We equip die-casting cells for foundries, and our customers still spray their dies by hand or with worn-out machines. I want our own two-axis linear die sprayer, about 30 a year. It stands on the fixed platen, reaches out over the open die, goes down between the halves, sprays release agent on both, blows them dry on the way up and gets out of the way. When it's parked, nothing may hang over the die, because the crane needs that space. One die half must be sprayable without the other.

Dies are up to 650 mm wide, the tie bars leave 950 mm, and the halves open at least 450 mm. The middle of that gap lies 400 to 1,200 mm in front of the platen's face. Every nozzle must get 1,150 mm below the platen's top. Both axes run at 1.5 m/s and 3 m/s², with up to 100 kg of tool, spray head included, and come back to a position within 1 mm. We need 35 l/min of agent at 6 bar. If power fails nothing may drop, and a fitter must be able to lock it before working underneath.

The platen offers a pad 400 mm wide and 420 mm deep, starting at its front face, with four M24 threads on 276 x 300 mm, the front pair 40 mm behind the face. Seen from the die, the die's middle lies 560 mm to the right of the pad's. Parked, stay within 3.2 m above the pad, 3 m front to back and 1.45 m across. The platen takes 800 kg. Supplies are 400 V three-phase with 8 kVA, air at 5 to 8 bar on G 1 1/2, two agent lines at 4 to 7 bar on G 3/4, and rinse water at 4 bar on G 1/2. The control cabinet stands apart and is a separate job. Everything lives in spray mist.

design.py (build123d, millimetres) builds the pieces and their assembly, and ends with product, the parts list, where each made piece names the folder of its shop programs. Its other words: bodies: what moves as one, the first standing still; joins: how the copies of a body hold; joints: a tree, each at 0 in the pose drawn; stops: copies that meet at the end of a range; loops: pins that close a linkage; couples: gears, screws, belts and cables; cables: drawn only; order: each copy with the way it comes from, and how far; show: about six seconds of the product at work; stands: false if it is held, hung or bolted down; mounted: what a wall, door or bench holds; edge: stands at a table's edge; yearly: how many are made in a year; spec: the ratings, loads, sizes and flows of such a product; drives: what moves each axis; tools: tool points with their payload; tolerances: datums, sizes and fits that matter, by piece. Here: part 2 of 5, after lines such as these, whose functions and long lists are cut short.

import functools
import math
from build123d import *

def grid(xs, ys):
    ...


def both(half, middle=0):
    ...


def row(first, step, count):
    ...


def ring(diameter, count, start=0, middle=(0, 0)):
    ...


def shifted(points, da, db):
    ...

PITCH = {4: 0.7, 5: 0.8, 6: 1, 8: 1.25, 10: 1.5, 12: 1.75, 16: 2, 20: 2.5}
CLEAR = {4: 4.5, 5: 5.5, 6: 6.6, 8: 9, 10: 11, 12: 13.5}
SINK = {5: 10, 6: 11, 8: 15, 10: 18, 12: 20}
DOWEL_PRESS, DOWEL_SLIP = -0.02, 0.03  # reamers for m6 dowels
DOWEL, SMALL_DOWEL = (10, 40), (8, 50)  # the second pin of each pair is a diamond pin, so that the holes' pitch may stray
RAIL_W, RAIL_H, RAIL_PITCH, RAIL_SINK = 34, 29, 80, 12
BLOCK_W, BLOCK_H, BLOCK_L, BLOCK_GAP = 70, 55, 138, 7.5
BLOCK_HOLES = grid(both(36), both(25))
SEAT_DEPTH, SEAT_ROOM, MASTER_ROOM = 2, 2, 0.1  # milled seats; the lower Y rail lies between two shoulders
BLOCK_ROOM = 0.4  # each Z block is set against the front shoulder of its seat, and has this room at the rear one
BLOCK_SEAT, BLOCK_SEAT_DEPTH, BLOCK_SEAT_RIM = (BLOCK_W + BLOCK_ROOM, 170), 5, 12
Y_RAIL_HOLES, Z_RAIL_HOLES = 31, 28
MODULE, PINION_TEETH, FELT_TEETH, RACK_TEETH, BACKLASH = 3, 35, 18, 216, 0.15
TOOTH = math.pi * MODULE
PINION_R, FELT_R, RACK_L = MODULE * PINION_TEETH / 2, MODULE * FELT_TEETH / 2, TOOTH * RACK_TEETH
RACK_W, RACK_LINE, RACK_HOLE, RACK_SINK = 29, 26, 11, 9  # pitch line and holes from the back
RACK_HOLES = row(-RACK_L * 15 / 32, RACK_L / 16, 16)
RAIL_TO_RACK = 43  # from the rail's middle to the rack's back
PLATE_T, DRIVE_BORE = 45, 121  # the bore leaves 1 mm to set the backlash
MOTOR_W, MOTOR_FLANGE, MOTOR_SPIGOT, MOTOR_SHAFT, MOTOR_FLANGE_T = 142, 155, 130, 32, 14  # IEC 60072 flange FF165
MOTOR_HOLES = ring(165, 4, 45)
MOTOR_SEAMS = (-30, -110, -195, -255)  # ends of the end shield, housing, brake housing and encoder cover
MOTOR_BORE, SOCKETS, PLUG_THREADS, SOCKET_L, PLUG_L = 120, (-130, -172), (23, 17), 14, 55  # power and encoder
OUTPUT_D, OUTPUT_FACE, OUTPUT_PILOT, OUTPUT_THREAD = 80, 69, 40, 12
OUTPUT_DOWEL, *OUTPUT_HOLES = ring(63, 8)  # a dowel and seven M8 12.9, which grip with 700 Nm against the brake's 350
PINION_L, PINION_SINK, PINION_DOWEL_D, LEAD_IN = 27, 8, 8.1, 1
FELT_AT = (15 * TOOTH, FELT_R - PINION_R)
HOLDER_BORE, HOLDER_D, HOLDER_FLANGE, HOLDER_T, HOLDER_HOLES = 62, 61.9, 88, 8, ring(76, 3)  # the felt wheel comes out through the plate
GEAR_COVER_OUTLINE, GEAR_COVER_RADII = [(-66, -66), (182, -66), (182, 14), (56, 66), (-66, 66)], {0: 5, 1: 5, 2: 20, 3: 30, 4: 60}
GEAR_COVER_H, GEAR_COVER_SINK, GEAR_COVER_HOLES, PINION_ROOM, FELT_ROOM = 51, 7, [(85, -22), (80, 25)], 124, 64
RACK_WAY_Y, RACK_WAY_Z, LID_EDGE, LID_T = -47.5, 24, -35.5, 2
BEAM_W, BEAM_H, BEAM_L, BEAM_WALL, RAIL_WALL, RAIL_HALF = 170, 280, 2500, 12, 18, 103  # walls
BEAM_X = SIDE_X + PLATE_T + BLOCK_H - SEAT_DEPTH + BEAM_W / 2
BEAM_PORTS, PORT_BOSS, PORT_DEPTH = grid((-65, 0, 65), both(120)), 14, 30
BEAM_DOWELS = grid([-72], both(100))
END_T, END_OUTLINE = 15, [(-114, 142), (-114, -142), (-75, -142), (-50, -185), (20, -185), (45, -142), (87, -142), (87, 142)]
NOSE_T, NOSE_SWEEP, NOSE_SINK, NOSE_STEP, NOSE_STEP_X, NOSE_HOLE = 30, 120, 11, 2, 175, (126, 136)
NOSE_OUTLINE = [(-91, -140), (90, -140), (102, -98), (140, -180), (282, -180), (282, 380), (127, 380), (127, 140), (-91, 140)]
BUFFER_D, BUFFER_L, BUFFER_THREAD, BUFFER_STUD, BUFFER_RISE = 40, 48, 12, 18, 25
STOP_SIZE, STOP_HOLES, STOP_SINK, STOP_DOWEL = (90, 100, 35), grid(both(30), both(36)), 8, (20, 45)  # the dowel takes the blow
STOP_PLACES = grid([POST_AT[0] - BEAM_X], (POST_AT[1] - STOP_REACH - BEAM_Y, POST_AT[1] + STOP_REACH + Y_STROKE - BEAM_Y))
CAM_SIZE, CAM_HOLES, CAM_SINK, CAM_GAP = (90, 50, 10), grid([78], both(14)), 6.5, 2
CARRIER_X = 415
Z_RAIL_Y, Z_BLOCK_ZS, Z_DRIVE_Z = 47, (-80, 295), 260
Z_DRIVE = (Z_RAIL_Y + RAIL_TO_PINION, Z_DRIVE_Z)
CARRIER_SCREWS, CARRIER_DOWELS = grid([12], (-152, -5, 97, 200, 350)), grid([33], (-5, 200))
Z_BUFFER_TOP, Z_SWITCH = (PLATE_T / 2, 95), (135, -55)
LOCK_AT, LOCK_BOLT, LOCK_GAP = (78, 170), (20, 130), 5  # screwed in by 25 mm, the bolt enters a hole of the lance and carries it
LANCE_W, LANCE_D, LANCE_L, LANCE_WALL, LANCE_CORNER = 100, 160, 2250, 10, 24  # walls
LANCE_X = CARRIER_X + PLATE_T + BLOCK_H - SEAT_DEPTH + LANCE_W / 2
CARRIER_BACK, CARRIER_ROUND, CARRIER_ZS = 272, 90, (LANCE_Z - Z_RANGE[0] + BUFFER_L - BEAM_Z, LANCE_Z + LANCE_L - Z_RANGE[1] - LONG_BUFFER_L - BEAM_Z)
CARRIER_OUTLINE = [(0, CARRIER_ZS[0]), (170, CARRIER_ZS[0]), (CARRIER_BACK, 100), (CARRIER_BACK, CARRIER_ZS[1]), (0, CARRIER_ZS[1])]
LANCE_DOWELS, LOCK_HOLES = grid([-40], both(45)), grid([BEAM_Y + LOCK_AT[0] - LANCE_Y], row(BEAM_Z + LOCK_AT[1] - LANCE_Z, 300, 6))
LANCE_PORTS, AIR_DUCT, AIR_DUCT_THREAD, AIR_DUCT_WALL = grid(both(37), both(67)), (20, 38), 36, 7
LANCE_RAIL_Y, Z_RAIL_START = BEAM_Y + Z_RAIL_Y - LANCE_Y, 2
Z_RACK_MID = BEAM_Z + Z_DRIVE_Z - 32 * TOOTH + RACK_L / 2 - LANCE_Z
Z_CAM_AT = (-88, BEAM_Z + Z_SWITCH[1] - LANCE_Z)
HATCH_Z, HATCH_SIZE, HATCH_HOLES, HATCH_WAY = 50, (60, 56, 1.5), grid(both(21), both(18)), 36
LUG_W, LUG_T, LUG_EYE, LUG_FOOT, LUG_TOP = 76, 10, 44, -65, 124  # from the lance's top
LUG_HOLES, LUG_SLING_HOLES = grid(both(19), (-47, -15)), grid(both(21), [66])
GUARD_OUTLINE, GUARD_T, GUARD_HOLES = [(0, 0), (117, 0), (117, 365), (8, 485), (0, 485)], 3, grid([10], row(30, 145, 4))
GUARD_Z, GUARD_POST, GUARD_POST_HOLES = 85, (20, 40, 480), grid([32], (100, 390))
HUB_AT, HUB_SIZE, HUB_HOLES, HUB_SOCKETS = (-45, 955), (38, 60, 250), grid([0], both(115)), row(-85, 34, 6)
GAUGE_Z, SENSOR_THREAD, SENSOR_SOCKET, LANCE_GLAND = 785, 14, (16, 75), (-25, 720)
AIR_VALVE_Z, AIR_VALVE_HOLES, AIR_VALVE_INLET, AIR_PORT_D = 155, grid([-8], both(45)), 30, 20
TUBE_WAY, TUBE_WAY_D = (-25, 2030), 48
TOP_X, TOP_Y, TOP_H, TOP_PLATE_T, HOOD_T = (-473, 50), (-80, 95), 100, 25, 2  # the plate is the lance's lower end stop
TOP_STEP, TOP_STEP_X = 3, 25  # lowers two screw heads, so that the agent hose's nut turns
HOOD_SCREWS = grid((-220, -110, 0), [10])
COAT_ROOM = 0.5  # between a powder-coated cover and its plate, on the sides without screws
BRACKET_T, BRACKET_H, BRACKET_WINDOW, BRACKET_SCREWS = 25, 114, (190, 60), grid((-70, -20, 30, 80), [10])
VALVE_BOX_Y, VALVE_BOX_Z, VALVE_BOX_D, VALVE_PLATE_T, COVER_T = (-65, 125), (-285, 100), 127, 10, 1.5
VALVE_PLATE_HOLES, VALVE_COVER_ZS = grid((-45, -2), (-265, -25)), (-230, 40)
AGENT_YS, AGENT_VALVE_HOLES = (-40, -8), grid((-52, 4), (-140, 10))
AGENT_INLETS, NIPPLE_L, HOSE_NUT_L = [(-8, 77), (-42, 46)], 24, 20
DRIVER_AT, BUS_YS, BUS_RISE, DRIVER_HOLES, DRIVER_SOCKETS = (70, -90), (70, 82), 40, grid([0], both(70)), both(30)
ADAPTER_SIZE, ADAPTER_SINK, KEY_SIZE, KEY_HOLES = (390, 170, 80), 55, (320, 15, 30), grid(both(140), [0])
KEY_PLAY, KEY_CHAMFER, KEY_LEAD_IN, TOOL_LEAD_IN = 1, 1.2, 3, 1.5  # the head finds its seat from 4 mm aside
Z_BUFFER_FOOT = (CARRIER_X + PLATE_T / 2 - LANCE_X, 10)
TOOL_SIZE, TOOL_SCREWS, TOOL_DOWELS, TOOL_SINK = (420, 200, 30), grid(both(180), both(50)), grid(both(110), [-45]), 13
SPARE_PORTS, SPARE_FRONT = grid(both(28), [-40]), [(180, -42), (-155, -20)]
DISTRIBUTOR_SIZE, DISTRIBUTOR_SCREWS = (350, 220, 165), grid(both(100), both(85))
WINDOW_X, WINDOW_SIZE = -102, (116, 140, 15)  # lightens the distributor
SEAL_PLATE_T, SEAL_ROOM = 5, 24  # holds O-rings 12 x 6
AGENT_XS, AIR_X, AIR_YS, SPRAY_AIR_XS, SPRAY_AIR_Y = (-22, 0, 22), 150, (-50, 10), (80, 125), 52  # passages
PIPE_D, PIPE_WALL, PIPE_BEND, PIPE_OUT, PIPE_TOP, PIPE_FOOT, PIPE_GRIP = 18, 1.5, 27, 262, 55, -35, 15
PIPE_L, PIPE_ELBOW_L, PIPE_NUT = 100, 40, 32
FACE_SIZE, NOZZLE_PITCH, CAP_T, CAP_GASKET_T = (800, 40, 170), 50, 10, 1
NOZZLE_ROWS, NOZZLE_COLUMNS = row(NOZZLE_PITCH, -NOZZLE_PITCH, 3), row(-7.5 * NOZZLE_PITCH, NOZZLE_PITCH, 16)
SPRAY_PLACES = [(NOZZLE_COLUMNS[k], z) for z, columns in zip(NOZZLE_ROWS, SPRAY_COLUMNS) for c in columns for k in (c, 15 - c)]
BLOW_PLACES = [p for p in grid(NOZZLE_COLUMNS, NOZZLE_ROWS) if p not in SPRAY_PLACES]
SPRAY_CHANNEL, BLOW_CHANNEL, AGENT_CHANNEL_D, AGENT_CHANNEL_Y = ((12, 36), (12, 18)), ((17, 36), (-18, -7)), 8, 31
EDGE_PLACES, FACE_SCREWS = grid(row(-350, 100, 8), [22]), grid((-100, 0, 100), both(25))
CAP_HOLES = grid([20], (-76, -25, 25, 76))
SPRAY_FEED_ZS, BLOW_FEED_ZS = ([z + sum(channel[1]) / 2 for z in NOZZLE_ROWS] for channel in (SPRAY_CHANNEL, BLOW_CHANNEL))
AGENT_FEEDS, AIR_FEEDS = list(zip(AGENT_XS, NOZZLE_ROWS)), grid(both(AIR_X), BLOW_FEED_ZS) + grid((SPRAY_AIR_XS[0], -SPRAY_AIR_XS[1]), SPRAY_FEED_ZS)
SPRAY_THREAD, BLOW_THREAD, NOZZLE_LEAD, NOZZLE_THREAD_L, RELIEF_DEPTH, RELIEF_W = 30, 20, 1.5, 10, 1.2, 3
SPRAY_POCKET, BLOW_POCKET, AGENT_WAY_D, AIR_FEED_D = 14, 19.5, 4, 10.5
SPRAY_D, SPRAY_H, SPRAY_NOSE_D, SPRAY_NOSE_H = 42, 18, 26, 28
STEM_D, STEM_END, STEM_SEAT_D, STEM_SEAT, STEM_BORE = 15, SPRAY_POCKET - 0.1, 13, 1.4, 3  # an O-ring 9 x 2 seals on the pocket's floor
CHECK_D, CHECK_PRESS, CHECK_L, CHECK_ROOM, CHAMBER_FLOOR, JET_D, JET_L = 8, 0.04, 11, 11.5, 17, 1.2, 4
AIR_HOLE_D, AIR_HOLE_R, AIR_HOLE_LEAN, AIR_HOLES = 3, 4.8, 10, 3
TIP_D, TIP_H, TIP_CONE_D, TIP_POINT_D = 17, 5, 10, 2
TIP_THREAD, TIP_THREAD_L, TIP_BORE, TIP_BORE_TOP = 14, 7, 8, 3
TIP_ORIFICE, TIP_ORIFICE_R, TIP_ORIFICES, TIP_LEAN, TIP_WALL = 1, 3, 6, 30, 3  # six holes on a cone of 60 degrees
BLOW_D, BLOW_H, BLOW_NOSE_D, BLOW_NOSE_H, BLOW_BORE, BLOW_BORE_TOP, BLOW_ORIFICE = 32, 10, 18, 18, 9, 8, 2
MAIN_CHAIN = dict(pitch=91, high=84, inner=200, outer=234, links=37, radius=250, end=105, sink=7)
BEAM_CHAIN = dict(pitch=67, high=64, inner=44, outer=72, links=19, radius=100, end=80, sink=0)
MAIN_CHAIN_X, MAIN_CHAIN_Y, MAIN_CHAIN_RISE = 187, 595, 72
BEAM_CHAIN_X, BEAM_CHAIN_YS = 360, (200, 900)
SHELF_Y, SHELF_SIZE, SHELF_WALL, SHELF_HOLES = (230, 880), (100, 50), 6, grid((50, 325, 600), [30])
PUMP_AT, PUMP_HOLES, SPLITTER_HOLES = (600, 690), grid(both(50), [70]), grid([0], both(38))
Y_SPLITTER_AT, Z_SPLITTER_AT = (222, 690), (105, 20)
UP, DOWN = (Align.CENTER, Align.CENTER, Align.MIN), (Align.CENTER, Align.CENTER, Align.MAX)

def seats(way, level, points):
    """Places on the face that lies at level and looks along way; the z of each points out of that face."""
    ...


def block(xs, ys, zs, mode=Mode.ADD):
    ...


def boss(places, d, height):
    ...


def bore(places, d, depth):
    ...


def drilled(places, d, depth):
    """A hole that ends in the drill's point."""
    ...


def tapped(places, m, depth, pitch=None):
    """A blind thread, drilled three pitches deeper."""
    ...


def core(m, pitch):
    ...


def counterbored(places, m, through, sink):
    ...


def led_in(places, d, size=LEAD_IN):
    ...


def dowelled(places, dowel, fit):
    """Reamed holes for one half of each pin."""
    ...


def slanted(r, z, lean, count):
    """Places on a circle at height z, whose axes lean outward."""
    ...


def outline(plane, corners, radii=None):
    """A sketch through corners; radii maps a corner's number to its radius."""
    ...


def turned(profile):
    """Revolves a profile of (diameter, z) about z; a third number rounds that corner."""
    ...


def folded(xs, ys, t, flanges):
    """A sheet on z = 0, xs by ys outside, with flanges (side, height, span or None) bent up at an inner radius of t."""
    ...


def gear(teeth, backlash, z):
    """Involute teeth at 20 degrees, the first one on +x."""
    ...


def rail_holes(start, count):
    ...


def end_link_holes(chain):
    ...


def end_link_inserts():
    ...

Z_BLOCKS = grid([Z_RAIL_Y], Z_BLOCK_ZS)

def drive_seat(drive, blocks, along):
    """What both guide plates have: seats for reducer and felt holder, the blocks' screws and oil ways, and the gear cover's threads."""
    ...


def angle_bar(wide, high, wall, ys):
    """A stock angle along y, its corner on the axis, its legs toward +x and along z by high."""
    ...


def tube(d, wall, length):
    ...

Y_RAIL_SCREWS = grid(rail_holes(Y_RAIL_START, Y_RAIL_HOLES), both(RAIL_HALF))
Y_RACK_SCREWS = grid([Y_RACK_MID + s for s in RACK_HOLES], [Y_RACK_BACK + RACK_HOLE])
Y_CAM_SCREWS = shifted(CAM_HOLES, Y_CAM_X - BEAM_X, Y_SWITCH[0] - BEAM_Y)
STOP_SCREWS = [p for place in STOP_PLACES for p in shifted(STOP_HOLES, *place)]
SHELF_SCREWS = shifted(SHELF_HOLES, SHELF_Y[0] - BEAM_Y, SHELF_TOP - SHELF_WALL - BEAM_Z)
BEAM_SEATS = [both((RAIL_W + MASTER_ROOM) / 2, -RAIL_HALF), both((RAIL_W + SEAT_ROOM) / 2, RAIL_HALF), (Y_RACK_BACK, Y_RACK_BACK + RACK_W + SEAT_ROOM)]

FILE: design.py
def beam_section():
    """The extrusion: x across, y up."""
    with BuildSketch() as room:
        with Locations(((RAIL_WALL - BEAM_WALL) / 2, 0)):
            Rectangle(BEAM_W - RAIL_WALL - BEAM_WALL, BEAM_H - 2 * BEAM_WALL)
        for x, z in BEAM_PORTS:
            down = 2 * PORT_BOSS if x == BEAM_PORTS[0][0] else PORT_BOSS
            with Locations((x + math.copysign(4, x) * bool(x), z + math.copysign((2 * PORT_BOSS - down) / 2, z))):
                Rectangle(2 * PORT_BOSS + 8 * bool(x) - 4, 2 * PORT_BOSS + down, mode=Mode.SUBTRACT)
        fillet(room.vertices(), 2.5)
    with BuildSketch() as section:
        RectangleRounded(BEAM_W, BEAM_H, 6)
        add(room.sketch, mode=Mode.SUBTRACT)
        with Locations(*BEAM_PORTS):
            Circle(core(12, PITCH[12]) / 2, mode=Mode.SUBTRACT)
    return section.sketch


def make_beam():
    seat = SEAT_DEPTH - BEAM_W / 2
    with BuildPart() as beam:
        extrude(Plane.XZ * beam_section(), -BEAM_L)
        for zs in BEAM_SEATS:
            block((-BEAM_W / 2, seat), (0, BEAM_L), zs, Mode.SUBTRACT)
        tapped(seats("-x", seat, Y_RAIL_SCREWS), 8, 16)
        bore(seats("-x", seat, Y_RACK_SCREWS), 8, RAIL_WALL - SEAT_DEPTH)
        bore(seats("-y", 0, BEAM_PORTS) + seats("+y", BEAM_L, BEAM_PORTS), 12, PORT_DEPTH)
        dowelled(seats("-y", 0, BEAM_DOWELS), DOWEL, DOWEL_PRESS)
        bore(seats("-z", -BEAM_H / 2, STOP_SCREWS), 8, BEAM_WALL)
        bore(seats("-z", -BEAM_H / 2, STOP_PLACES), STOP_DOWEL[0] + DOWEL_SLIP, BEAM_WALL)
        bore(seats("+z", BEAM_H / 2, Y_CAM_SCREWS) + seats("+x", BEAM_W / 2, SHELF_SCREWS), 6, BEAM_WALL)
    return beam.part


def make_end_plate():
    with BuildPart() as plate:
        extrude(outline(Plane.XZ, END_OUTLINE, {0: 5, 1: 5, 2: 12, 3: 8, 4: 8, 5: 12, 6: 8, 7: 8}), -END_T)
        bore(seats("+y", END_T, BEAM_PORTS), CLEAR[12], END_T)
    return plate.part


def nose_step():
    (x0, z0), (_, z1) = NOSE_OUTLINE[0], NOSE_OUTLINE[5]
    return outline(Plane.XZ.offset(NOSE_T), [(x0 - 20, z0 - 70), (NOSE_STEP_X, z0 - 70), (NOSE_STEP_X, z1 + 20), (x0 - 20, z1 + 20)], dict.fromkeys(range(4), 12))


def make_nose_plate():
    across = CARRIER_X - BEAM_X
    with BuildPart() as nose:
        extrude(outline(Plane.XZ, NOSE_OUTLINE, {2: 8, 7: NOSE_SWEEP}), NOSE_T)
        extrude(nose_step(), -NOSE_STEP, mode=Mode.SUBTRACT)
        bore(seats("-y", -NOSE_T, BEAM_PORTS), CLEAR[12], NOSE_T)
        bore(seats("-y", -NOSE_T, [NOSE_HOLE]), CLEAR[6], NOSE_T)
        counterbored(seats("-y", -NOSE_T, shifted(CARRIER_SCREWS, across, 0)), 10, NOSE_T, NOSE_SINK)
        bore(seats("-y", -NOSE_T, shifted(CARRIER_DOWELS, across, 0)), SMALL_DOWEL[0] + DOWEL_SLIP, NOSE_T)
        dowelled(seats("+y", 0, BEAM_DOWELS), DOWEL, DOWEL_SLIP)
    return nose.part


CARRIER_T, CARRIER_RIM_Y, Z_JACK_AT = PLATE_T + BLOCK_SEAT_DEPTH, Z_RAIL_Y + BLOCK_W / 2 + BLOCK_SEAT_RIM, (PLATE_T / 2, Z_DRIVE_Z)


def carrier_rooms():
    """What is milled down from the shoulders: a seat for each guide block, and the face round the pinion."""
    with BuildSketch(Plane.YZ.offset(CARRIER_T)) as rooms:
        with Locations(*shifted(Z_BLOCKS, BLOCK_ROOM / 2, 0)):
            RectangleRounded(*BLOCK_SEAT, 12)
        with Locations((CARRIER_RIM_Y, CARRIER_ZS[0] - 20)):
            RectangleRounded(CARRIER_BACK + 20 - CARRIER_RIM_Y, CARRIER_ZS[1] - CARRIER_ZS[0] + 40, 12, align=Align.MIN)
    return rooms.sketch


def make_carrier():
    with BuildPart() as carrier:
        extrude(outline(Plane.YZ, CARRIER_OUTLINE, {1: 20, 2: 60, 3: CARRIER_ROUND}), CARRIER_T)
        extrude(carrier_rooms(), -BLOCK_SEAT_DEPTH, mode=Mode.SUBTRACT)
        drive_seat(Z_DRIVE, Z_BLOCKS, 1)
        bore(seats("-x", 0, [Z_SWITCH]), 12, PLATE_T)
        bore(seats("+x", PLATE_T, [Z_SWITCH]), 13, PLATE_T - 20)
        bore(seats("-x", 0, [LOCK_AT]), LOCK_BOLT[0], CARRIER_T)
        bore(seats("+y", CARRIER_BACK, [Z_JACK_AT]), 12, CARRIER_BACK - Z_DRIVE[0])
        tapped(seats("-x", 0, shifted(SPLITTER_HOLES, *Z_SPLITTER_AT)), 6, 14)
        tapped(seats("-y", 0, CARRIER_SCREWS), 10, 24)
        dowelled(seats("-y", 0, CARRIER_DOWELS), SMALL_DOWEL, DOWEL_PRESS)
        tapped(seats("+z", CARRIER_ZS[1], [Z_BUFFER_TOP]), BUFFER_THREAD, BUFFER_STUD + 3)
    return carrier.part


def make_stop_block():
    with BuildPart() as stop:
        Box(*STOP_SIZE, align=DOWN)
        counterbored(seats("-z", -STOP_SIZE[2], STOP_HOLES), 8, STOP_SIZE[2], STOP_SINK)
        bore(seats("+z", 0, [(0, 0)]), STOP_DOWEL[0] + DOWEL_PRESS, STOP_SIZE[2])
    return stop.part


def make_home_cam():
    with BuildPart() as cam:
        block((0, CAM_SIZE[0]), both(CAM_SIZE[1] / 2), (0, CAM_SIZE[2]))
        counterbored(seats("+z", CAM_SIZE[2], CAM_HOLES), 6, CAM_SIZE[2], CAM_SINK)
    return cam.part


def make_cable_shelf():
    with BuildPart() as shelf:
        angle_bar(*SHELF_SIZE, SHELF_WALL, (0, SHELF_Y[1] - SHELF_Y[0]))
        bore(seats("-x", 0, SHELF_HOLES), CLEAR[6], SHELF_WALL)
        bore(seats("-z", 0, shifted(end_link_holes(BEAM_CHAIN), BEAM_CHAIN_X - BEAM_X - BEAM_W / 2, BEAM_CHAIN_YS[1] - SHELF_Y[0])), 6, SHELF_WALL)
    return shelf.part


# ---------------------------------------------------------------- pinion


def pinion_blank():
    """The turned shape, as (diameter, z) from the reducer's flange."""
    tip = 2 * (PINION_R + MODULE)
    return [(tip - 2, 0), (tip, 1), (tip, PINION_L - 1), (tip - 2, PINION_L)], [(OUTPUT_PILOT, PINION_L), (OUTPUT_PILOT, LEAD_IN), (OUTPUT_PILOT + 2 * LEAD_IN, 0)]


def make_pinion():
    with BuildPart() as pinion:
        turned(sum(pinion_blank(), []))
        extrude(gear(PINION_TEETH, BACKLASH, 0), PINION_L, mode=Mode.INTERSECT)
        counterbored(seats("+z", PINION_L, OUTPUT_HOLES), 8, PINION_L, PINION_SINK)
        bore(seats("+z", PINION_L, [OUTPUT_DOWEL]), PINION_DOWEL_D, PINION_L)
    return pinion.part


HOLDER_OUTSIDE = [(HOLDER_D - 2 * LEAD_IN, PLATE_T), (HOLDER_D, PLATE_T - LEAD_IN), (HOLDER_D, 0), (HOLDER_FLANGE, 0), (HOLDER_FLANGE, 0.5 - HOLDER_T), (HOLDER_FLANGE - 1, -HOLDER_T)]
HOLDER_AXLE_THREAD, HOLDER_OIL_THREAD = 22, 10


def make_felt_holder():
    outer, inner = seats("-z", -HOLDER_T, [(0, 0)]), seats("+z", PLATE_T, [(0, 0)])
    with BuildPart() as holder:
        turned([(0, PLATE_T), *HOLDER_OUTSIDE, (0, -HOLDER_T)])
        tapped(inner, 12, HOLDER_AXLE_THREAD)
        bore(outer, core(6, PITCH[6]), PLATE_T)
        bore(outer, 6, HOLDER_OIL_THREAD)
        bore(seats("+z", 0, HOLDER_HOLES), CLEAR[5], HOLDER_T)
    return holder.part


def rack_way():
    (x0, y0), (x1, _) = GEAR_COVER_OUTLINE[:2]
    corners = [(x0 - 20, y0 - 25), (x1 + 20, y0 - 25), (x1 + 20, RACK_WAY_Y), (x0 - 20, RACK_WAY_Y)]
    return outline(Plane.XY.offset(GEAR_COVER_H), corners, dict.fromkeys(range(4), 12))


def make_gear_cover():
    """Keeps fingers and flash from pinion and felt wheel. The beam closes it on Y, the lance and a lid on Z."""
    top = lambda points: seats("+z", GEAR_COVER_H, points)
    with BuildPart() as cover:
        extrude(outline(Plane.XY, GEAR_COVER_OUTLINE, GEAR_COVER_RADII), GEAR_COVER_H)
        bore(top([(0, 0)]), PINION_ROOM, GEAR_COVER_H)
        bore(top([FELT_AT]), FELT_ROOM, GEAR_COVER_H)
        counterbored(top(GEAR_COVER_HOLES), 6, GEAR_COVER_H, GEAR_COVER_SINK)
        extrude(rack_way(), RACK_WAY_Z - GEAR_COVER_H, mode=Mode.SUBTRACT)
    return cover.part


def make_gear_lid():
    with BuildPart() as lid:
        extrude(outline(Plane.XY, [(x, max(y, LID_EDGE)) for x, y in GEAR_COVER_OUTLINE], GEAR_COVER_RADII), LID_T)
        bore(seats("+z", LID_T, GEAR_COVER_HOLES), CLEAR[6], LID_T)
    return lid.part


# ---------------------------------------------------------------- lance

Z_RAIL_SCREWS = grid([LANCE_RAIL_Y], rail_holes(Z_RAIL_START, Z_RAIL_HOLES))
Z_RACK_BACK = LANCE_RAIL_Y + RAIL_TO_RACK
Z_RACK_SCREWS = grid([Z_RACK_BACK + RACK_HOLE], [Z_RACK_MID + s for s in RACK_HOLES])
Z_CAM_SCREWS = shifted(CAM_HOLES, *Z_CAM_AT)
GUARD_POST_SCREWS = shifted(GUARD_POST_HOLES, GUARD_T - LANCE_D / 2, GUARD_Z)
LANCE_SEATS = [(LANCE_RAIL_Y - RAIL_W / 2, LANCE_RAIL_Y + RAIL_W / 2 + SEAT_ROOM), (Z_RACK_BACK, Z_RACK_BACK + RACK_W + SEAT_ROOM)]


def lance_section():
    """The extrusion: a room for the agent tubes, a round air duct, and a screw port in each corner."""
    with BuildSketch() as room:
        with Locations(((RAIL_WALL - LANCE_WALL) / 2, 0)):
            Rectangle(LANCE_W - RAIL_WALL - LANCE_WALL, LANCE_D - 2 * LANCE_WALL)
        with Locations(*grid(both(LANCE_W / 2), both(LANCE_D / 2))):
            Rectangle(2 * LANCE_CORNER, 2 * LANCE_CORNER, mode=Mode.SUBTRACT)
        with Locations((AIR_DUCT[0] - AIR_DUCT_THREAD / 2 - AIR_DUCT_WALL, AIR_DUCT[1] - AIR_DUCT_THREAD / 2 - AIR_DUCT_WALL)):
            Rectangle(LANCE_W, LANCE_D, align=(Align.MIN, Align.MIN), mode=Mode.SUBTRACT)
        fillet(room.vertices(), 2)
    with BuildSketch() as section:
        RectangleRounded(LANCE_W, LANCE_D, 3)
        add(room.sketch, mode=Mode.SUBTRACT)
        with Locations(AIR_DUCT):
            Circle(core(AIR_DUCT_THREAD, 2) / 2, mode=Mode.SUBTRACT)
        with Locations(*LANCE_PORTS):
            Circle(core(12, PITCH[12]) / 2, mode=Mode.SUBTRACT)
    return section.sketch


def make_lance():
    seat, to_duct = SEAT_DEPTH - LANCE_W / 2, LANCE_W / 2 - AIR_DUCT[0]
    front, right = (lambda points: seats("-y", -LANCE_D / 2, points)), (lambda points: seats("+x", LANCE_W / 2, points))
    with BuildPart() as lance:
        extrude(lance_section(), LANCE_L)
        for ys in LANCE_SEATS:
            block((-LANCE_W / 2, seat), ys, (0, LANCE_L), Mode.SUBTRACT)
        bore(seats("-x", seat, Z_RAIL_SCREWS + Z_RACK_SCREWS), 8, RAIL_WALL - SEAT_DEPTH + 1)
        bore(seats("-z", 0, LANCE_PORTS), 12, PORT_DEPTH)
        bore(seats("+z", LANCE_L, LANCE_PORTS), 12, PORT_DEPTH + TOP_STEP)
        dowelled(seats("-z", 0, LANCE_DOWELS), SMALL_DOWEL, DOWEL_PRESS)
        bore(seats("-x", -LANCE_W / 2, LOCK_HOLES), LOCK_BOLT[0] + 1, RAIL_WALL + 1)
        bore(seats("+z", LANCE_L, [AIR_DUCT]), AIR_DUCT_THREAD, 24)
        bore(front([(0, HATCH_Z)]), HATCH_WAY, LANCE_WALL)
        bore(front(shifted(HATCH_HOLES, 0, HATCH_Z)), 5, LANCE_WALL)
        bore(front(shifted(LUG_HOLES, 0, LANCE_L)), 10, LANCE_WALL)
        bore(seats("+y", LANCE_D / 2, Z_CAM_SCREWS), 6, LANCE_WALL + 2)
        bore(right(GUARD_POST_SCREWS + shifted(HUB_HOLES, *HUB_AT) + shifted(VALVE_PLATE_HOLES, 0, LANCE_L)), 6, LANCE_WALL)
        bore(right(shifted(AIR_VALVE_HOLES, 0, AIR_VALVE_Z)), 8, LANCE_WALL)
        bore(right([LANCE_GLAND]), 20, LANCE_WALL)
        bore(right([TUBE_WAY]), TUBE_WAY_D, LANCE_WALL)
        bore(right([(AIR_DUCT[1], AIR_VALVE_Z)]), AIR_VALVE_INLET, to_duct)
        bore(right([(AIR_DUCT[1], GAUGE_Z)]), SENSOR_THREAD, to_duct)
    return lance.part


def make_hatch():
    with BuildPart() as hatch:
        with BuildSketch():
            RectangleRounded(*HATCH_SIZE[:2], 4)
        extrude(amount=HATCH_SIZE[2])
        bore(seats("+z", HATCH_SIZE[2], HATCH_HOLES), CLEAR[5], HATCH_SIZE[2])
    return hatch.part


def make_lifting_lug():
    with BuildPart() as lug:
        with BuildSketch():
            with Locations((0, LUG_FOOT)):
                Rectangle(LUG_W, LUG_TOP - LUG_FOOT, align=(Align.CENTER, Align.MIN))
            with Locations((0, LUG_TOP)):
                Circle(LUG_W / 2)
                Circle(LUG_EYE / 2, mode=Mode.SUBTRACT)
        extrude(amount=LUG_T)
        bore(seats("+z", LUG_T, LUG_HOLES + LUG_SLING_HOLES), CLEAR[10], LUG_T)
    return lug.part


def make_guard():
    with BuildPart() as guard:
        extrude(outline(Plane.XY, GUARD_OUTLINE, {1: 5, 2: 10}), GUARD_T)
        bore(seats("+z", GUARD_T, GUARD_HOLES), CLEAR[6], GUARD_T)
    return guard.part


def make_guard_post():
    with BuildPart() as post:
        Box(*GUARD_POST, align=Align.MIN)
        tapped(seats("-y", 0, GUARD_HOLES), 6, 15)
        bore(seats("+x", GUARD_POST[0], GUARD_POST_HOLES), CLEAR[6], GUARD_POST[0])
    return post.part


TOP_PLATE_BACK = TOP_Y[1] - HOOD_T
BRACKET_X = MAIN_CHAIN_X - LANCE_X
HOOD_FOLD = TOP_X, (-TOP_Y[1], -TOP_Y[0]), HOOD_T, [("-x", TOP_H, None), ("-y", TOP_H, (BRACKET_X + MAIN_CHAIN["outer"] / 2 + 5, TOP_X[1])), ("+y", TOP_H, None)]
VALVE_COVER_FOLD = (-VALVE_BOX_Y[1], -VALVE_BOX_Y[0]), VALVE_BOX_Z, COVER_T, [(side, VALVE_BOX_D, None) for side in ("-y", "+y", "-x", "+x")]


def top_step():
    x1, y0, y1 = TOP_X[1] + 20, TOP_Y[0] - 20, TOP_Y[1] + 20
    return outline(Plane.XY.offset(TOP_PLATE_T), [(TOP_STEP_X, y0), (x1, y0), (x1, y1), (TOP_STEP_X, y1)], dict.fromkeys(range(4), 12))


def make_top_plate():
    with BuildPart() as plate:
        block((TOP_X[0] + HOOD_T + COAT_ROOM, TOP_X[1]), (TOP_Y[0] + HOOD_T + COAT_ROOM, TOP_PLATE_BACK), (0, TOP_PLATE_T))
        extrude(top_step(), -TOP_STEP, mode=Mode.SUBTRACT)
        bore(seats("+z", TOP_PLATE_T, LANCE_PORTS), CLEAR[12], TOP_PLATE_T)
        bore(seats("+z", TOP_PLATE_T, [AIR_DUCT]), 46, TOP_PLATE_T)
        tapped(seats("+y", TOP_PLATE_BACK, shifted(BRACKET_SCREWS, BRACKET_X, 0)), 8, 18)
        tapped(seats("+y", TOP_PLATE_BACK, HOOD_SCREWS), 5, 13)
    return plate.part


def make_hood():
    """Lies on its back: y runs forward, z down from the arm's top."""
    with BuildPart() as hood:
        folded(*HOOD_FOLD)
        bore(seats("-y", -TOP_Y[1], [(x, TOP_H - z) for x, z in HOOD_SCREWS]), CLEAR[5], HOOD_T)
    return hood.part


def make_chain_bracket():
    with BuildPart() as bracket:
        block(both(MAIN_CHAIN["outer"] / 2), (0, BRACKET_T), (0, BRACKET_H))
        with BuildSketch(Plane.XZ):
            with Locations((0, MAIN_CHAIN_RISE)):
                RectangleRounded(*BRACKET_WINDOW, 10)
        extrude(amount=-BRACKET_T, mode=Mode.SUBTRACT)
        bore(seats("+y", BRACKET_T, BRACKET_SCREWS), CLEAR[8], BRACKET_T)
        bore(seats("+y", BRACKET_T, shifted(end_link_inserts(), 0, MAIN_CHAIN_RISE)), CLEAR[6], BRACKET_T)
    return bracket.part


def make_valve_plate():
    ys, zs = ((a + COVER_T, b - COVER_T) for a, b in (VALVE_BOX_Y, VALVE_BOX_Z))
    face = lambda points: seats("+x", VALVE_PLATE_T, points)
    with BuildPart() as plate:
        block((0, VALVE_PLATE_T), (ys[0] + COAT_ROOM, ys[1]), (zs[0], zs[1] - COAT_ROOM))
        counterbored(face(VALVE_PLATE_HOLES), 6, VALVE_PLATE_T, CAM_SINK)
        bore(face(shifted([TUBE_WAY], 0, -LANCE_L)), TUBE_WAY_D, VALVE_PLATE_T)
        bore(face(AGENT_INLETS + [(sum(BUS_YS) / 2, BUS_RISE)]), 30, VALVE_PLATE_T)
        bore(face(AGENT_VALVE_HOLES + shifted(DRIVER_HOLES, *DRIVER_AT)), 6, VALVE_PLATE_T)
        tapped(seats("+y", ys[1], grid([VALVE_PLATE_T / 2], VALVE_COVER_ZS)) + seats("-z", zs[0], [(VALVE_PLATE_T / 2, sum(ys) / 2)]), 4, 11)
    return plate.part


def make_valve_cover():
    """x runs forward, y up, z toward the lance."""
    xs, level = VALVE_COVER_FOLD[0], VALVE_BOX_D - VALVE_PLATE_T / 2
    with BuildPart() as cover:
        folded(*VALVE_COVER_FOLD)
        bore(seats("-x", xs[0], grid(VALVE_COVER_ZS, [level])) + seats("-y", VALVE_BOX_Z[0], [(sum(xs) / 2, level)]), CLEAR[4], COVER_T)
    return cover.part


def make_front_air_pipe():
    return tube(PIPE_D, PIPE_WALL, PIPE_L)


def make_spray_air_pipe():
    return tube(PIPE_D, PIPE_WALL, PIPE_L)


ELBOW_PIPE_X = (95, PIPE_OUT - PIPE_ELBOW_L + PIPE_GRIP)
REAR_PIPE = [(PIPE_OUT, PIPE_TOP - PIPE_ELBOW_L + PIPE_GRIP), (PIPE_OUT, PIPE_FOOT), (ADAPTER_SIZE[0] / 2 + 10, PIPE_FOOT)]


def make_elbow_pipe():
    return tube(PIPE_D, PIPE_WALL, ELBOW_PIPE_X[1] - ELBOW_PIPE_X[0])


def make_rear_air_pipe():
    with BuildPart() as pipe:
        with BuildLine(Plane.XZ):
            FilletPolyline(*REAR_PIPE, radius=PIPE_BEND)
        with BuildSketch(Plane.XY.offset(REAR_PIPE[0][1])):
            with Locations((PIPE_OUT, 0)):
                Circle(PIPE_D / 2)
                Circle(PIPE_D / 2 - PIPE_WALL, mode=Mode.SUBTRACT)
        sweep()
    return pipe.part


# ---------------------------------------------------------------- tool adapter and spray head

AGENT_PORTS, BLOW_PORTS, SPRAY_PORTS = grid(AGENT_XS, AGENT_YS), grid([AIR_X], AIR_YS), grid(SPRAY_AIR_XS, [SPRAY_AIR_Y])
AIR_PORTS, UPRIGHT_PORTS = BLOW_PORTS + SPRAY_PORTS, BLOW_PORTS[:1] + SPRAY_PORTS
KEY_Y = (KEY_SIZE[1] - ADAPTER_SIZE[1]) / 2


def sealed_ports(level):
    """Seats for O-rings 14 x 2 and 22 x 2 round the ten ports."""
    bore(seats("+z", level, AGENT_PORTS), 18, 1.5)
    bore(seats("+z", level, AIR_PORTS), 26, 1.5)


def key_room(more=0):
    with BuildSketch(Plane.XY.offset(-ADAPTER_SIZE[2])) as room:
        with Locations((0, KEY_Y - KEY_SIZE[1] / 2 + KEY_PLAY)):
            RectangleRounded(KEY_SIZE[0] + 20 + 2 * more, 2 * (KEY_SIZE[1] + more), 9 + more)
    return room.sketch


def make_tool_adapter():
    long, wide, high = ADAPTER_SIZE
    top, under = (lambda points: seats("+z", 0, points)), (lambda points: seats("-z", -high, points))
    with BuildPart() as adapter:
        Box(*ADAPTER_SIZE, align=DOWN)
        extrude(key_room(), KEY_SIZE[2] + 1, mode=Mode.SUBTRACT)
        extrude(key_room(KEY_LEAD_IN), KEY_LEAD_IN, taper=45, mode=Mode.SUBTRACT)
        counterbored(under(LANCE_PORTS), 12, high, ADAPTER_SINK)
        counterbored(top(TOOL_SCREWS), 12, high, 25)
        dowelled(under(TOOL_DOWELS), DOWEL, DOWEL_SLIP)
        led_in(under(TOOL_DOWELS), DOWEL[0] + DOWEL_SLIP, TOOL_LEAD_IN)
        dowelled(top(LANCE_DOWELS), SMALL_DOWEL, DOWEL_SLIP)
        tapped(top([Z_BUFFER_FOOT]), BUFFER_THREAD, BUFFER_STUD + 3)
        bore(top([AIR_DUCT]), 44, 2.3)  # O-ring 38 x 3
        bore(top(AGENT_PORTS), core(10, 1), high)
        bore(top(AGENT_PORTS), 10, 11)
        bore(top(UPRIGHT_PORTS), AIR_PORT_D, high)
        tapped(top(UPRIGHT_PORTS), 22, 15, 1.5)
        drilled(under(BLOW_PORTS[1:]), AIR_PORT_D, high + PIPE_FOOT + 5)
        drilled(seats("+x", long / 2, [(AIR_YS[1], PIPE_FOOT)]), core(22, 1.5), long / 2 - AIR_X)
        bore(seats("+x", long / 2, [(AIR_YS[1], PIPE_FOOT)]), 22, 15)
        tapped(seats("-x", -long / 2, SPARE_PORTS) + seats("-y", -wide / 2, SPARE_FRONT), 16, 14, 1.5)
    return adapter.part


def make_tool_key():
    with BuildPart() as key:
        Box(*KEY_SIZE, align=UP)
        chamfer(key.edges().group_by(Axis.Z)[-1], KEY_CHAMFER)
        counterbored(seats("+z", KEY_SIZE[2], KEY_HOLES), 6, KEY_SIZE[2], 7)
    return key.part


def make_tool_plate():
    high, top = TOOL_SIZE[2], lambda points: seats("+z", 0, points)
    with BuildPart() as plate:
        Box(*TOOL_SIZE, align=DOWN)
        bore(top(TOOL_SCREWS), 12, high)
        dowelled(top(TOOL_DOWELS), DOWEL, DOWEL_PRESS)
        tapped(top(shifted(KEY_HOLES, 0, KEY_Y)), 6, 15)
        counterbored(top(DISTRIBUTOR_SCREWS), 10, high, TOOL_SINK)
        bore(top(AGENT_PORTS), core(10, 1), high)
        bore(top(AIR_PORTS), AIR_PORT_D, high)
        sealed_ports(0)
    return plate.part


def distributor_window():
    with BuildSketch(Plane.XY.offset(FACE_SIZE[2] / 2)) as window:
        with Locations((WINDOW_X, 0)):
            RectangleRounded(*WINDOW_SIZE)
    return window.sketch


def make_distributor():
    """Each row of each face is one agent circuit; each face has one circuit of spray air and one of blow air. z = 0 is the middle row."""
    top, half = FACE_SIZE[2] / 2, DISTRIBUTOR_SIZE[1] / 2
    with BuildPart() as distributor:
        with Locations((0, 0, top)):
            Box(*DISTRIBUTOR_SIZE, align=DOWN)
        extrude(distributor_window(), -DISTRIBUTOR_SIZE[2], mode=Mode.SUBTRACT)
        for side, way, agent_y, blow_port, spray_port in zip((-1, 1), ("-y", "+y"), AGENT_YS, BLOW_PORTS, SPRAY_PORTS):
            for x, z in AGENT_FEEDS:
                drilled(seats("+z", top, [(-side * x, agent_y)]), 14, top - z + 4)
                bore(seats(way, side * half, [(-side * x, z)]), 12.5, half - side * agent_y)
            for (x, y), zs in ((blow_port, BLOW_FEED_ZS), (spray_port, SPRAY_FEED_ZS)):
                drilled(seats("+z", top, [(x, y)]), AIR_PORT_D, top - zs[-1] + 4)
                bore(seats(way, side * half, grid([x], zs)), 14, half - side * y)
            tapped(seats(way, side * half, FACE_SCREWS), 8, 18)
        sealed_ports(top)
        tapped(seats("+z", top, DISTRIBUTOR_SCREWS), 10, 21)
    return distributor.part


def make_seal_plate():
    """Takes the screws' load between distributor and nozzle plate, and holds an O-ring round each feed."""
    with BuildPart() as plate:
        block(both(DISTRIBUTOR_SIZE[0] / 2), (FACE_SIZE[2] / 2 - DISTRIBUTOR_SIZE[2], FACE_SIZE[2] / 2), (0, SEAL_PLATE_T))
        bore(seats("+z", SEAL_PLATE_T, AGENT_FEEDS + AIR_FEEDS), SEAL_ROOM, SEAL_PLATE_T)
        bore(seats("+z", SEAL_PLATE_T, FACE_SCREWS), CLEAR[8], SEAL_PLATE_T)
    return plate.part


def face_section():
    """The extruded channel strip: x back from the face, y up. Each row has a channel for spray air, one for agent and one for blow air."""
    with BuildSketch() as section:
        with Locations((FACE_SIZE[1] / 2, 0)):
            RectangleRounded(*FACE_SIZE[1:], 1)
        for (y0, y1), (z0, z1) in (SPRAY_CHANNEL, BLOW_CHANNEL):
            with Locations(*shifted(grid([0], NOZZLE_ROWS), y0, z0)):
                RectangleRounded(y1 - y0, z1 - z0, 1, align=Align.MIN, mode=Mode.SUBTRACT)
        with Locations(*grid([AGENT_CHANNEL_Y], NOZZLE_ROWS)):
            Circle(AGENT_CHANNEL_D / 2, mode=Mode.SUBTRACT)
    return section.sketch


def make_nozzle_plate():
    """A spray nozzle's wide, shallow pocket opens only the spray air; a blow nozzle's narrow, deep one opens only the blow air."""
    long, thick, high = FACE_SIZE
    sprays, blows, edges = seats("-y", 0, SPRAY_PLACES), seats("-y", 0, BLOW_PLACES), seats("-z", -high / 2, EDGE_PLACES)
    with BuildPart() as plate:
        extrude(Plane.YZ * face_section(), long / 2, both=True)
        bore(sprays, SPRAY_THREAD, NOZZLE_THREAD_L + NOZZLE_LEAD)
        bore(sprays, core(SPRAY_THREAD, NOZZLE_LEAD), SPRAY_POCKET)
        bore(sprays, AGENT_WAY_D, AGENT_CHANNEL_Y)
        bore(blows, BLOW_THREAD, NOZZLE_THREAD_L + 2)
        drilled(blows, core(BLOW_THREAD, NOZZLE_LEAD), BLOW_POCKET)
        counterbored(seats("-y", 0, FACE_SCREWS), 8, thick, 5)
        bore(seats("+y", thick, AGENT_FEEDS), 7, thick - AGENT_CHANNEL_Y)
        drilled(seats("+y", thick, AIR_FEEDS), AIR_FEED_D, 9)
        bore(edges, core(8, PITCH[8]), high / 2 + NOZZLE_ROWS[-1] + BLOW_CHANNEL[1][0] + 1)
        bore(edges, 8, 12)
        tapped(seats("-x", -long / 2, CAP_HOLES) + seats("+x", long / 2, CAP_HOLES), 6, 13)
    return plate.part


def cap(thick):
    with BuildPart() as plate:
        Box(*FACE_SIZE[1:], thick, align=UP)
        bore(seats("+z", thick, shifted(CAP_HOLES, -FACE_SIZE[1] / 2, 0)), CLEAR[6], thick)
    return plate.part


def make_end_cap():
    return cap(CAP_T)


def make_cap_gasket():
    return cap(CAP_GASKET_T)


def threaded_stud(d, length):
    return [(d - 2, -length), (d, 1 - length), (d, 0)]


# Turned profiles, as (diameter, z) with z = 0 on the shoulder that seats
SPRAY_STUD, BLOW_STUD, TIP_STUD = threaded_stud(SPRAY_THREAD, NOZZLE_THREAD_L), threaded_stud(BLOW_THREAD, NOZZLE_THREAD_L), threaded_stud(TIP_THREAD, TIP_THREAD_L)
SPRAY_STEM = [(STEM_D, -STEM_END), (STEM_D, -NOZZLE_THREAD_L)]
STEM_ROOM = [(STEM_SEAT_D, -STEM_END), (STEM_SEAT_D, STEM_SEAT - STEM_END), (CHECK_D + 0.6, STEM_SEAT - STEM_END), (CHECK_D, STEM_SEAT + 0.5 - STEM_END), (CHECK_D, CHECK_ROOM - STEM_END)]
SPRAY_HEAD = [(SPRAY_D - 1, 0), (SPRAY_D, 0.5), (SPRAY_D, SPRAY_H - 1), (SPRAY_D - 2, SPRAY_H), (SPRAY_NOSE_D, SPRAY_H), (SPRAY_NOSE_D, SPRAY_NOSE_H - 2), (SPRAY_NOSE_D - 4, SPRAY_NOSE_H)]
TIP_SLOPE = math.tan(math.radians(TIP_LEAN))
TIP_L = TIP_H + (TIP_CONE_D - TIP_POINT_D) / 2 * TIP_SLOPE
TIP_HEAD = [(TIP_D, 0), (TIP_D, TIP_H), (TIP_CONE_D, TIP_H), (TIP_POINT_D, TIP_L)]

BLOW_HEAD = [(BLOW_D - 1, 0), (BLOW_D, 0.5), (BLOW_D, BLOW_H - 1), (BLOW_D - 2, BLOW_H), (BLOW_NOSE_D, BLOW_H), (BLOW_NOSE_D - 8, BLOW_NOSE_H)]
SPRAY_RELIEF, BLOW_RELIEF = ((d - 2 * RELIEF_DEPTH, (-RELIEF_W, 0)) for d in (SPRAY_THREAD, BLOW_THREAD))
TIP_RELIEF, TIP_TAP_L = (TIP_THREAD - 1.6, (-2, 0)), TIP_THREAD_L + 1.5
AIR_HOLE_SEATS, AIR_HOLE_L = slanted(AIR_HOLE_R, CHAMBER_FLOOR, -AIR_HOLE_LEAN, AIR_HOLES), CHAMBER_FLOOR + NOZZLE_THREAD_L + 1
ORIFICE_SEATS = slanted(TIP_ORIFICE_R, TIP_H + (TIP_CONE_D / 2 - TIP_ORIFICE_R) * TIP_SLOPE, TIP_LEAN, TIP_ORIFICES)


def groove(d, zs):
    revolve(outline(Plane.XZ, [(d / 2, zs[0]), (d, zs[0]), (d, zs[1]), (d / 2, zs[1])]), Axis.Z, mode=Mode.SUBTRACT)


def make_spray_nozzle():
    """Agent passes the check valve in the stem and leaves a jet in the chamber's floor; three holes bring the spray air in round that jet."""
    nose = seats("+z", SPRAY_NOSE_H, [(0, 0)])
    with BuildPart() as nozzle:
        turned([(0, STEM_ROOM[-1][1]), *STEM_ROOM[::-1], *SPRAY_STEM, *SPRAY_STUD, *SPRAY_HEAD, (0, SPRAY_NOSE_H)])
        groove(*SPRAY_RELIEF)
        bore(nose, TIP_THREAD, TIP_TAP_L)
        bore(nose, core(TIP_THREAD, 1), SPRAY_NOSE_H - CHAMBER_FLOOR)
        drilled(seats("-z", -STEM_END, [(0, 0)]), STEM_BORE, STEM_END + CHAMBER_FLOOR - JET_L)
        bore(seats("+z", CHAMBER_FLOOR, [(0, 0)]), JET_D, JET_L)
        bore([seat * Pos(0, 0, 1) for seat in AIR_HOLE_SEATS], AIR_HOLE_D, AIR_HOLE_L + 1)
        drilled(seats("+z", SPRAY_H, ring(33, 2)), 4, 5)  # for a face spanner
    return nozzle.part


def make_spray_tip():
    """The air cap. In its mixing chamber the jet strikes the roof and the air tears it up; the mist leaves as a wide cone."""
    with BuildPart() as tip:
        turned([(0, -TIP_THREAD_L), *TIP_STUD, *TIP_HEAD, (0, TIP_L)])
        groove(*TIP_RELIEF)
        drilled(seats("-z", -TIP_THREAD_L, [(0, 0)]), TIP_BORE, TIP_THREAD_L + TIP_BORE_TOP)
        bore([seat * Pos(0, 0, 1) for seat in ORIFICE_SEATS], TIP_ORIFICE, TIP_WALL + 1)
        drilled(seats("+z", TIP_H, ring(13, 2, 90)), 2, 2.5)  # for a face spanner
    return tip.part


def make_blow_nozzle():
    with BuildPart() as nozzle:
        turned([(0, -NOZZLE_THREAD_L), *BLOW_STUD, *BLOW_HEAD, (0, BLOW_NOSE_H)])
        groove(*BLOW_RELIEF)
        drilled(seats("-z", -NOZZLE_THREAD_L, [(0, 0)]), BLOW_BORE, NOZZLE_THREAD_L + BLOW_BORE_TOP)
        bore(seats("+z", BLOW_NOSE_H, [(0, 0)]), BLOW_ORIFICE, BLOW_NOSE_H - BLOW_BORE_TOP)
        drilled(seats("+z", BLOW_H, ring(24, 2)), 4, 5)  # for a face spanner
    return nozzle.part


# ---------------------------------------------------------------- bought: guides, racks, chains

AXIS = [(0, 0)]


def rail_section():
    half = [(RAIL_W / 2, 0), (RAIL_W / 2, 9), (12, 14), (12, 18), (RAIL_W / 2, 22), (RAIL_W / 2, 26), (14, RAIL_H)]
    return outline(Plane.YZ, half + [(-y, z) for y, z in reversed(half)])


def rail(count):
    holes = seats("+z", RAIL_H, grid(rail_holes(0, count), [0]))
    with BuildPart() as bar:
        extrude(rail_section(), count * RAIL_PITCH)
        bore(holes, CLEAR[8], RAIL_H)
        bore(holes, 14, RAIL_SINK)
    return bar.part


def make_y_rail():
    return rail(Y_RAIL_HOLES)


def make_z_rail():
    return rail(Z_RAIL_HOLES)


def make_guide_block():
    track = offset(rail_section(), 0.04, kind=Kind.INTERSECTION)
    with BuildPart() as guide:
        block(both(BLOCK_L / 2 - 16), both(BLOCK_W / 2), (BLOCK_GAP, BLOCK_H))
        block(both(BLOCK_L / 2), both(BLOCK_W / 2 - 1), (BLOCK_GAP, BLOCK_H - 2))  # end caps with their wipers
        extrude(track, BLOCK_L, both=True, mode=Mode.SUBTRACT)
        bore(seats("+z", BLOCK_H, BLOCK_HOLES), 8, 13)
        bore(seats("+z", BLOCK_H, AXIS), 4, BLOCK_H - RAIL_H)
    return guide.part


def make_rack():
    slope, tip, root = math.tan(math.radians(20)), RACK_LINE + MODULE, RACK_LINE - 1.25 * MODULE
    half = lambda height: TOOTH / 4 - (height - RACK_LINE) * slope
    teeth = [(x + side * half(h), h) for x in row((TOOTH - RACK_L) / 2, TOOTH, RACK_TEETH) for side, h in ((-1, root), (-1, tip), (1, tip), (1, root))]
    holes = seats("+z", RACK_W, grid(RACK_HOLES, [RACK_HOLE]))
    with BuildPart() as rack:
        extrude(outline(Plane.XY, [(-RACK_L / 2, 0), (-RACK_L / 2, root), *teeth, (RACK_L / 2, root), (RACK_L / 2, 0)]), RACK_W)
        bore(holes, CLEAR[8], RACK_W)
        bore(holes, 14, RACK_SINK)
    return rack.part


def make_felt_axle():
    with BuildPart() as axle:
        turned([(4, -18), (12, -18), (12, 0), (22, 0), (22, 27), (12, 27), (12, 48), (20, 48), (20, 50), (0, 50), (0, 40), (4, 40)])
        bore(seats("+x", 6, [(0, 37.5)]), 3, 12)  # lets the oil out into the felt
    return axle.part


def make_felt_wheel():
    with BuildPart() as wheel:
        extrude(gear(FELT_TEETH, BACKLASH, 27.2), 20.6)
        bore(seats("+z", 48, AXIS), 12.1, 21)
    return wheel.part


def link_sides(chain, outer, pivots):
    """Side plates between y = 0 and the pitch; inner links carry the pins, outer ones the sockets."""
    inside, middle, outside, high = chain["inner"] / 2, (chain["inner"] + chain["outer"]) / 4, chain["outer"] / 2, chain["high"]
    near, far = (middle, outside) if outer else (inside, middle - 0.2)
    for side, way in ((-1, "-x"), (1, "+x")):
        with BuildSketch(Plane.YZ.offset(side * near)) as plate:
            with Locations((sum(pivots) / len(pivots), 0)):
                SlotCenterToCenter(chain["pitch"], high) if len(pivots) == 2 else Circle(high / 2)
        extrude(plate.sketch, side * (far - near))
    return near


def link_pivots(chain, outer, pivots):
    middle = (chain["inner"] + chain["outer"]) / 4
    for side, out, back in ((-1, "-x", "+x"), (1, "+x", "-x")):
        if outer:
            bore(seats(back, side * middle, grid(pivots, [0])), chain["high"] / 3 + 0.2, 5)
        else:
            boss(seats(out, side * (middle - 0.2), grid(pivots, [0])), chain["high"] / 3, 5)


def cross_bars(chain, half, y):
    for z in both(chain["high"] / 2 - 3):
        block(both(half), both(chain["pitch"] / 9, y), both(3, z))


def chain_link(chain, outer):
    pivots = (0, chain["pitch"])
    with BuildPart() as link:
        cross_bars(chain, link_sides(chain, outer, pivots), chain["pitch"] / 2)
        link_pivots(chain, outer, pivots)
    return link.part


def end_link(chain):
    high, end = chain["high"], chain["end"]
    with BuildPart() as link:
        near = link_sides(chain, True, (0,))
        for side in (-1, 1):
            block((side * near, side * chain["outer"] / 2), (-end, 0), both(high / 2))
            block((side * chain["inner"] / 2, side * near), (-end, -high / 2 - 0.5), both(high / 2))
        cross_bars(chain, near, chain["pitch"] / 9 - end)
        link_pivots(chain, True, (0,))
        bore(seats("+z", high / 2, end_link_holes(chain)), CLEAR[6], high)
        if chain is MAIN_CHAIN:
            bore(seats("+z", high / 2, end_link_holes(chain)), SINK[6], chain["sink"])
            bore(seats("-y", -end, end_link_inserts()), 6, 14)
    return link.part


def make_inner_chain_link():
    return chain_link(MAIN_CHAIN, False)


def make_outer_chain_link():
    return chain_link(MAIN_CHAIN, True)


def make_chain_end():
    return end_link(MAIN_CHAIN)


def make_small_inner_chain_link():
    return chain_link(BEAM_CHAIN, False)


def make_small_outer_chain_link():
    return chain_link(BEAM_CHAIN, True)


def make_small_chain_end():
    return end_link(BEAM_CHAIN)


# ---------------------------------------------------------------- bought: servo motor and cycloidal reducer, insides


def sleeve(inner, outer, z0, z1):
    with BuildPart() as ring_part:
        turned([(inner, z0), (outer, z0), (outer, z1), (inner, z1)])
    return ring_part.part


def ball_bearing(inner, outer, z0, z1):
    """Both rings and the shields between them, as one."""
    a, b = inner + (outer - inner) * 0.3, outer - (outer - inner) * 0.3
    with BuildPart() as bearing:
        turned([(inner + 0.06, z0), (a, z0), (a, z0 + 1), (b, z0 + 1), (b, z0), (outer, z0), (outer, z1), (b, z1), (b, z1 - 1), (a, z1 - 1), (a, z1), (inner + 0.06, z1)])
    return bearing.part


def motor_section(z, wide=MOTOR_W):
    with BuildSketch(Plane.XY.offset(z)) as section:
        Rectangle(wide, wide)
        with Locations(*grid(both(wide / 2), both(wide / 2))):
            Circle(wide / 5, mode=Mode.SUBTRACT)
        fillet(section.vertices(), 6)
    return section.sketch


def make_motor_end_shield():
    with BuildPart() as shield:
        with BuildSketch() as flange:
            Rectangle(MOTOR_FLANGE, MOTOR_FLANGE)
            chamfer(flange.vertices(), 16)
        extrude(amount=-MOTOR_FLANGE_T)
        extrude(motor_section(0), MOTOR_SEAMS[0])
        boss(seats("+z", 0, AXIS), MOTOR_SPIGOT - 0.04, 3.5)
        bore(seats("+z", 3.5, AXIS), 35.2, 30)
        bore(seats("-z", MOTOR_SEAMS[0], AXIS), 72, 27)
        bore(seats("-z", MOTOR_SEAMS[0], AXIS), MOTOR_BORE, 8)
        bore(seats("+z", 0, MOTOR_HOLES), CLEAR[10], MOTOR_FLANGE_T)
    return shield.part


def make_motor_housing():
    with BuildPart() as housing:
        extrude(motor_section(MOTOR_SEAMS[0]), MOTOR_SEAMS[1] - MOTOR_SEAMS[0])
        bore(seats("+z", 0, AXIS), MOTOR_BORE, -MOTOR_SEAMS[1])
    return housing.part


def make_brake_housing():
    with BuildPart() as housing:
        extrude(motor_section(MOTOR_SEAMS[1]), MOTOR_SEAMS[2] - MOTOR_SEAMS[1])
        bore(seats("+z", 0, AXIS), MOTOR_BORE, 178)
        bore(seats("+z", 0, AXIS), 52, 193)
        bore(seats("+z", 0, AXIS), 30, -MOTOR_SEAMS[2])
        for z, d in zip(SOCKETS, PLUG_THREADS):
            boss(seats("+x", MOTOR_W / 2, [(0, z)]), d, SOCKET_L)
    return housing.part


def make_encoder_cover():
    with BuildPart() as cover:
        loft([motor_section(MOTOR_SEAMS[2]), motor_section(MOTOR_SEAMS[2] - 25)], ruled=True)
        loft([motor_section(MOTOR_SEAMS[2] - 25), motor_section(MOTOR_SEAMS[3], MOTOR_W - 20)], ruled=True)
        bore(seats("+z", MOTOR_SEAMS[2], AXIS), 108, 55)
    return cover.part


def make_motor_stator():
    with BuildPart() as stator:
        turned([(80, -24), (112, -24), (112, -36), (MOTOR_BORE, -36), (MOTOR_BORE, -116), (112, -116), (112, -128), (80, -128), (80, -116), (74, -116), (74, -36), (80, -36)])
    return stator.part


def make_motor_rotor():
    with BuildPart() as rotor:
        turned([(0, 50), (MOTOR_SHAFT - 2, 50), (MOTOR_SHAFT, 49), (MOTOR_SHAFT, 4), (35, 4), (35, -20.1), (42, -20.1), (42, -36), (72, -36), (72, -116), (36, -116),
                (36, -133), (100, -133), (100, -139), (30, -139), (30, -177.9), (25, -177.9), (25, -194), (12, -194), (12, -220), (0, -220)])
    return rotor.part


def make_motor_front_bearing():
    return ball_bearing(35, 72, -20, -3)  # 6207


def make_motor_rear_bearing():
    return ball_bearing(25, 52, -193, -178)  # 6205


def make_holding_brake():
    return sleeve(40, 110, -178, -139.3)


def make_encoder():
    return sleeve(12.2, 58, -225, MOTOR_SEAMS[2])
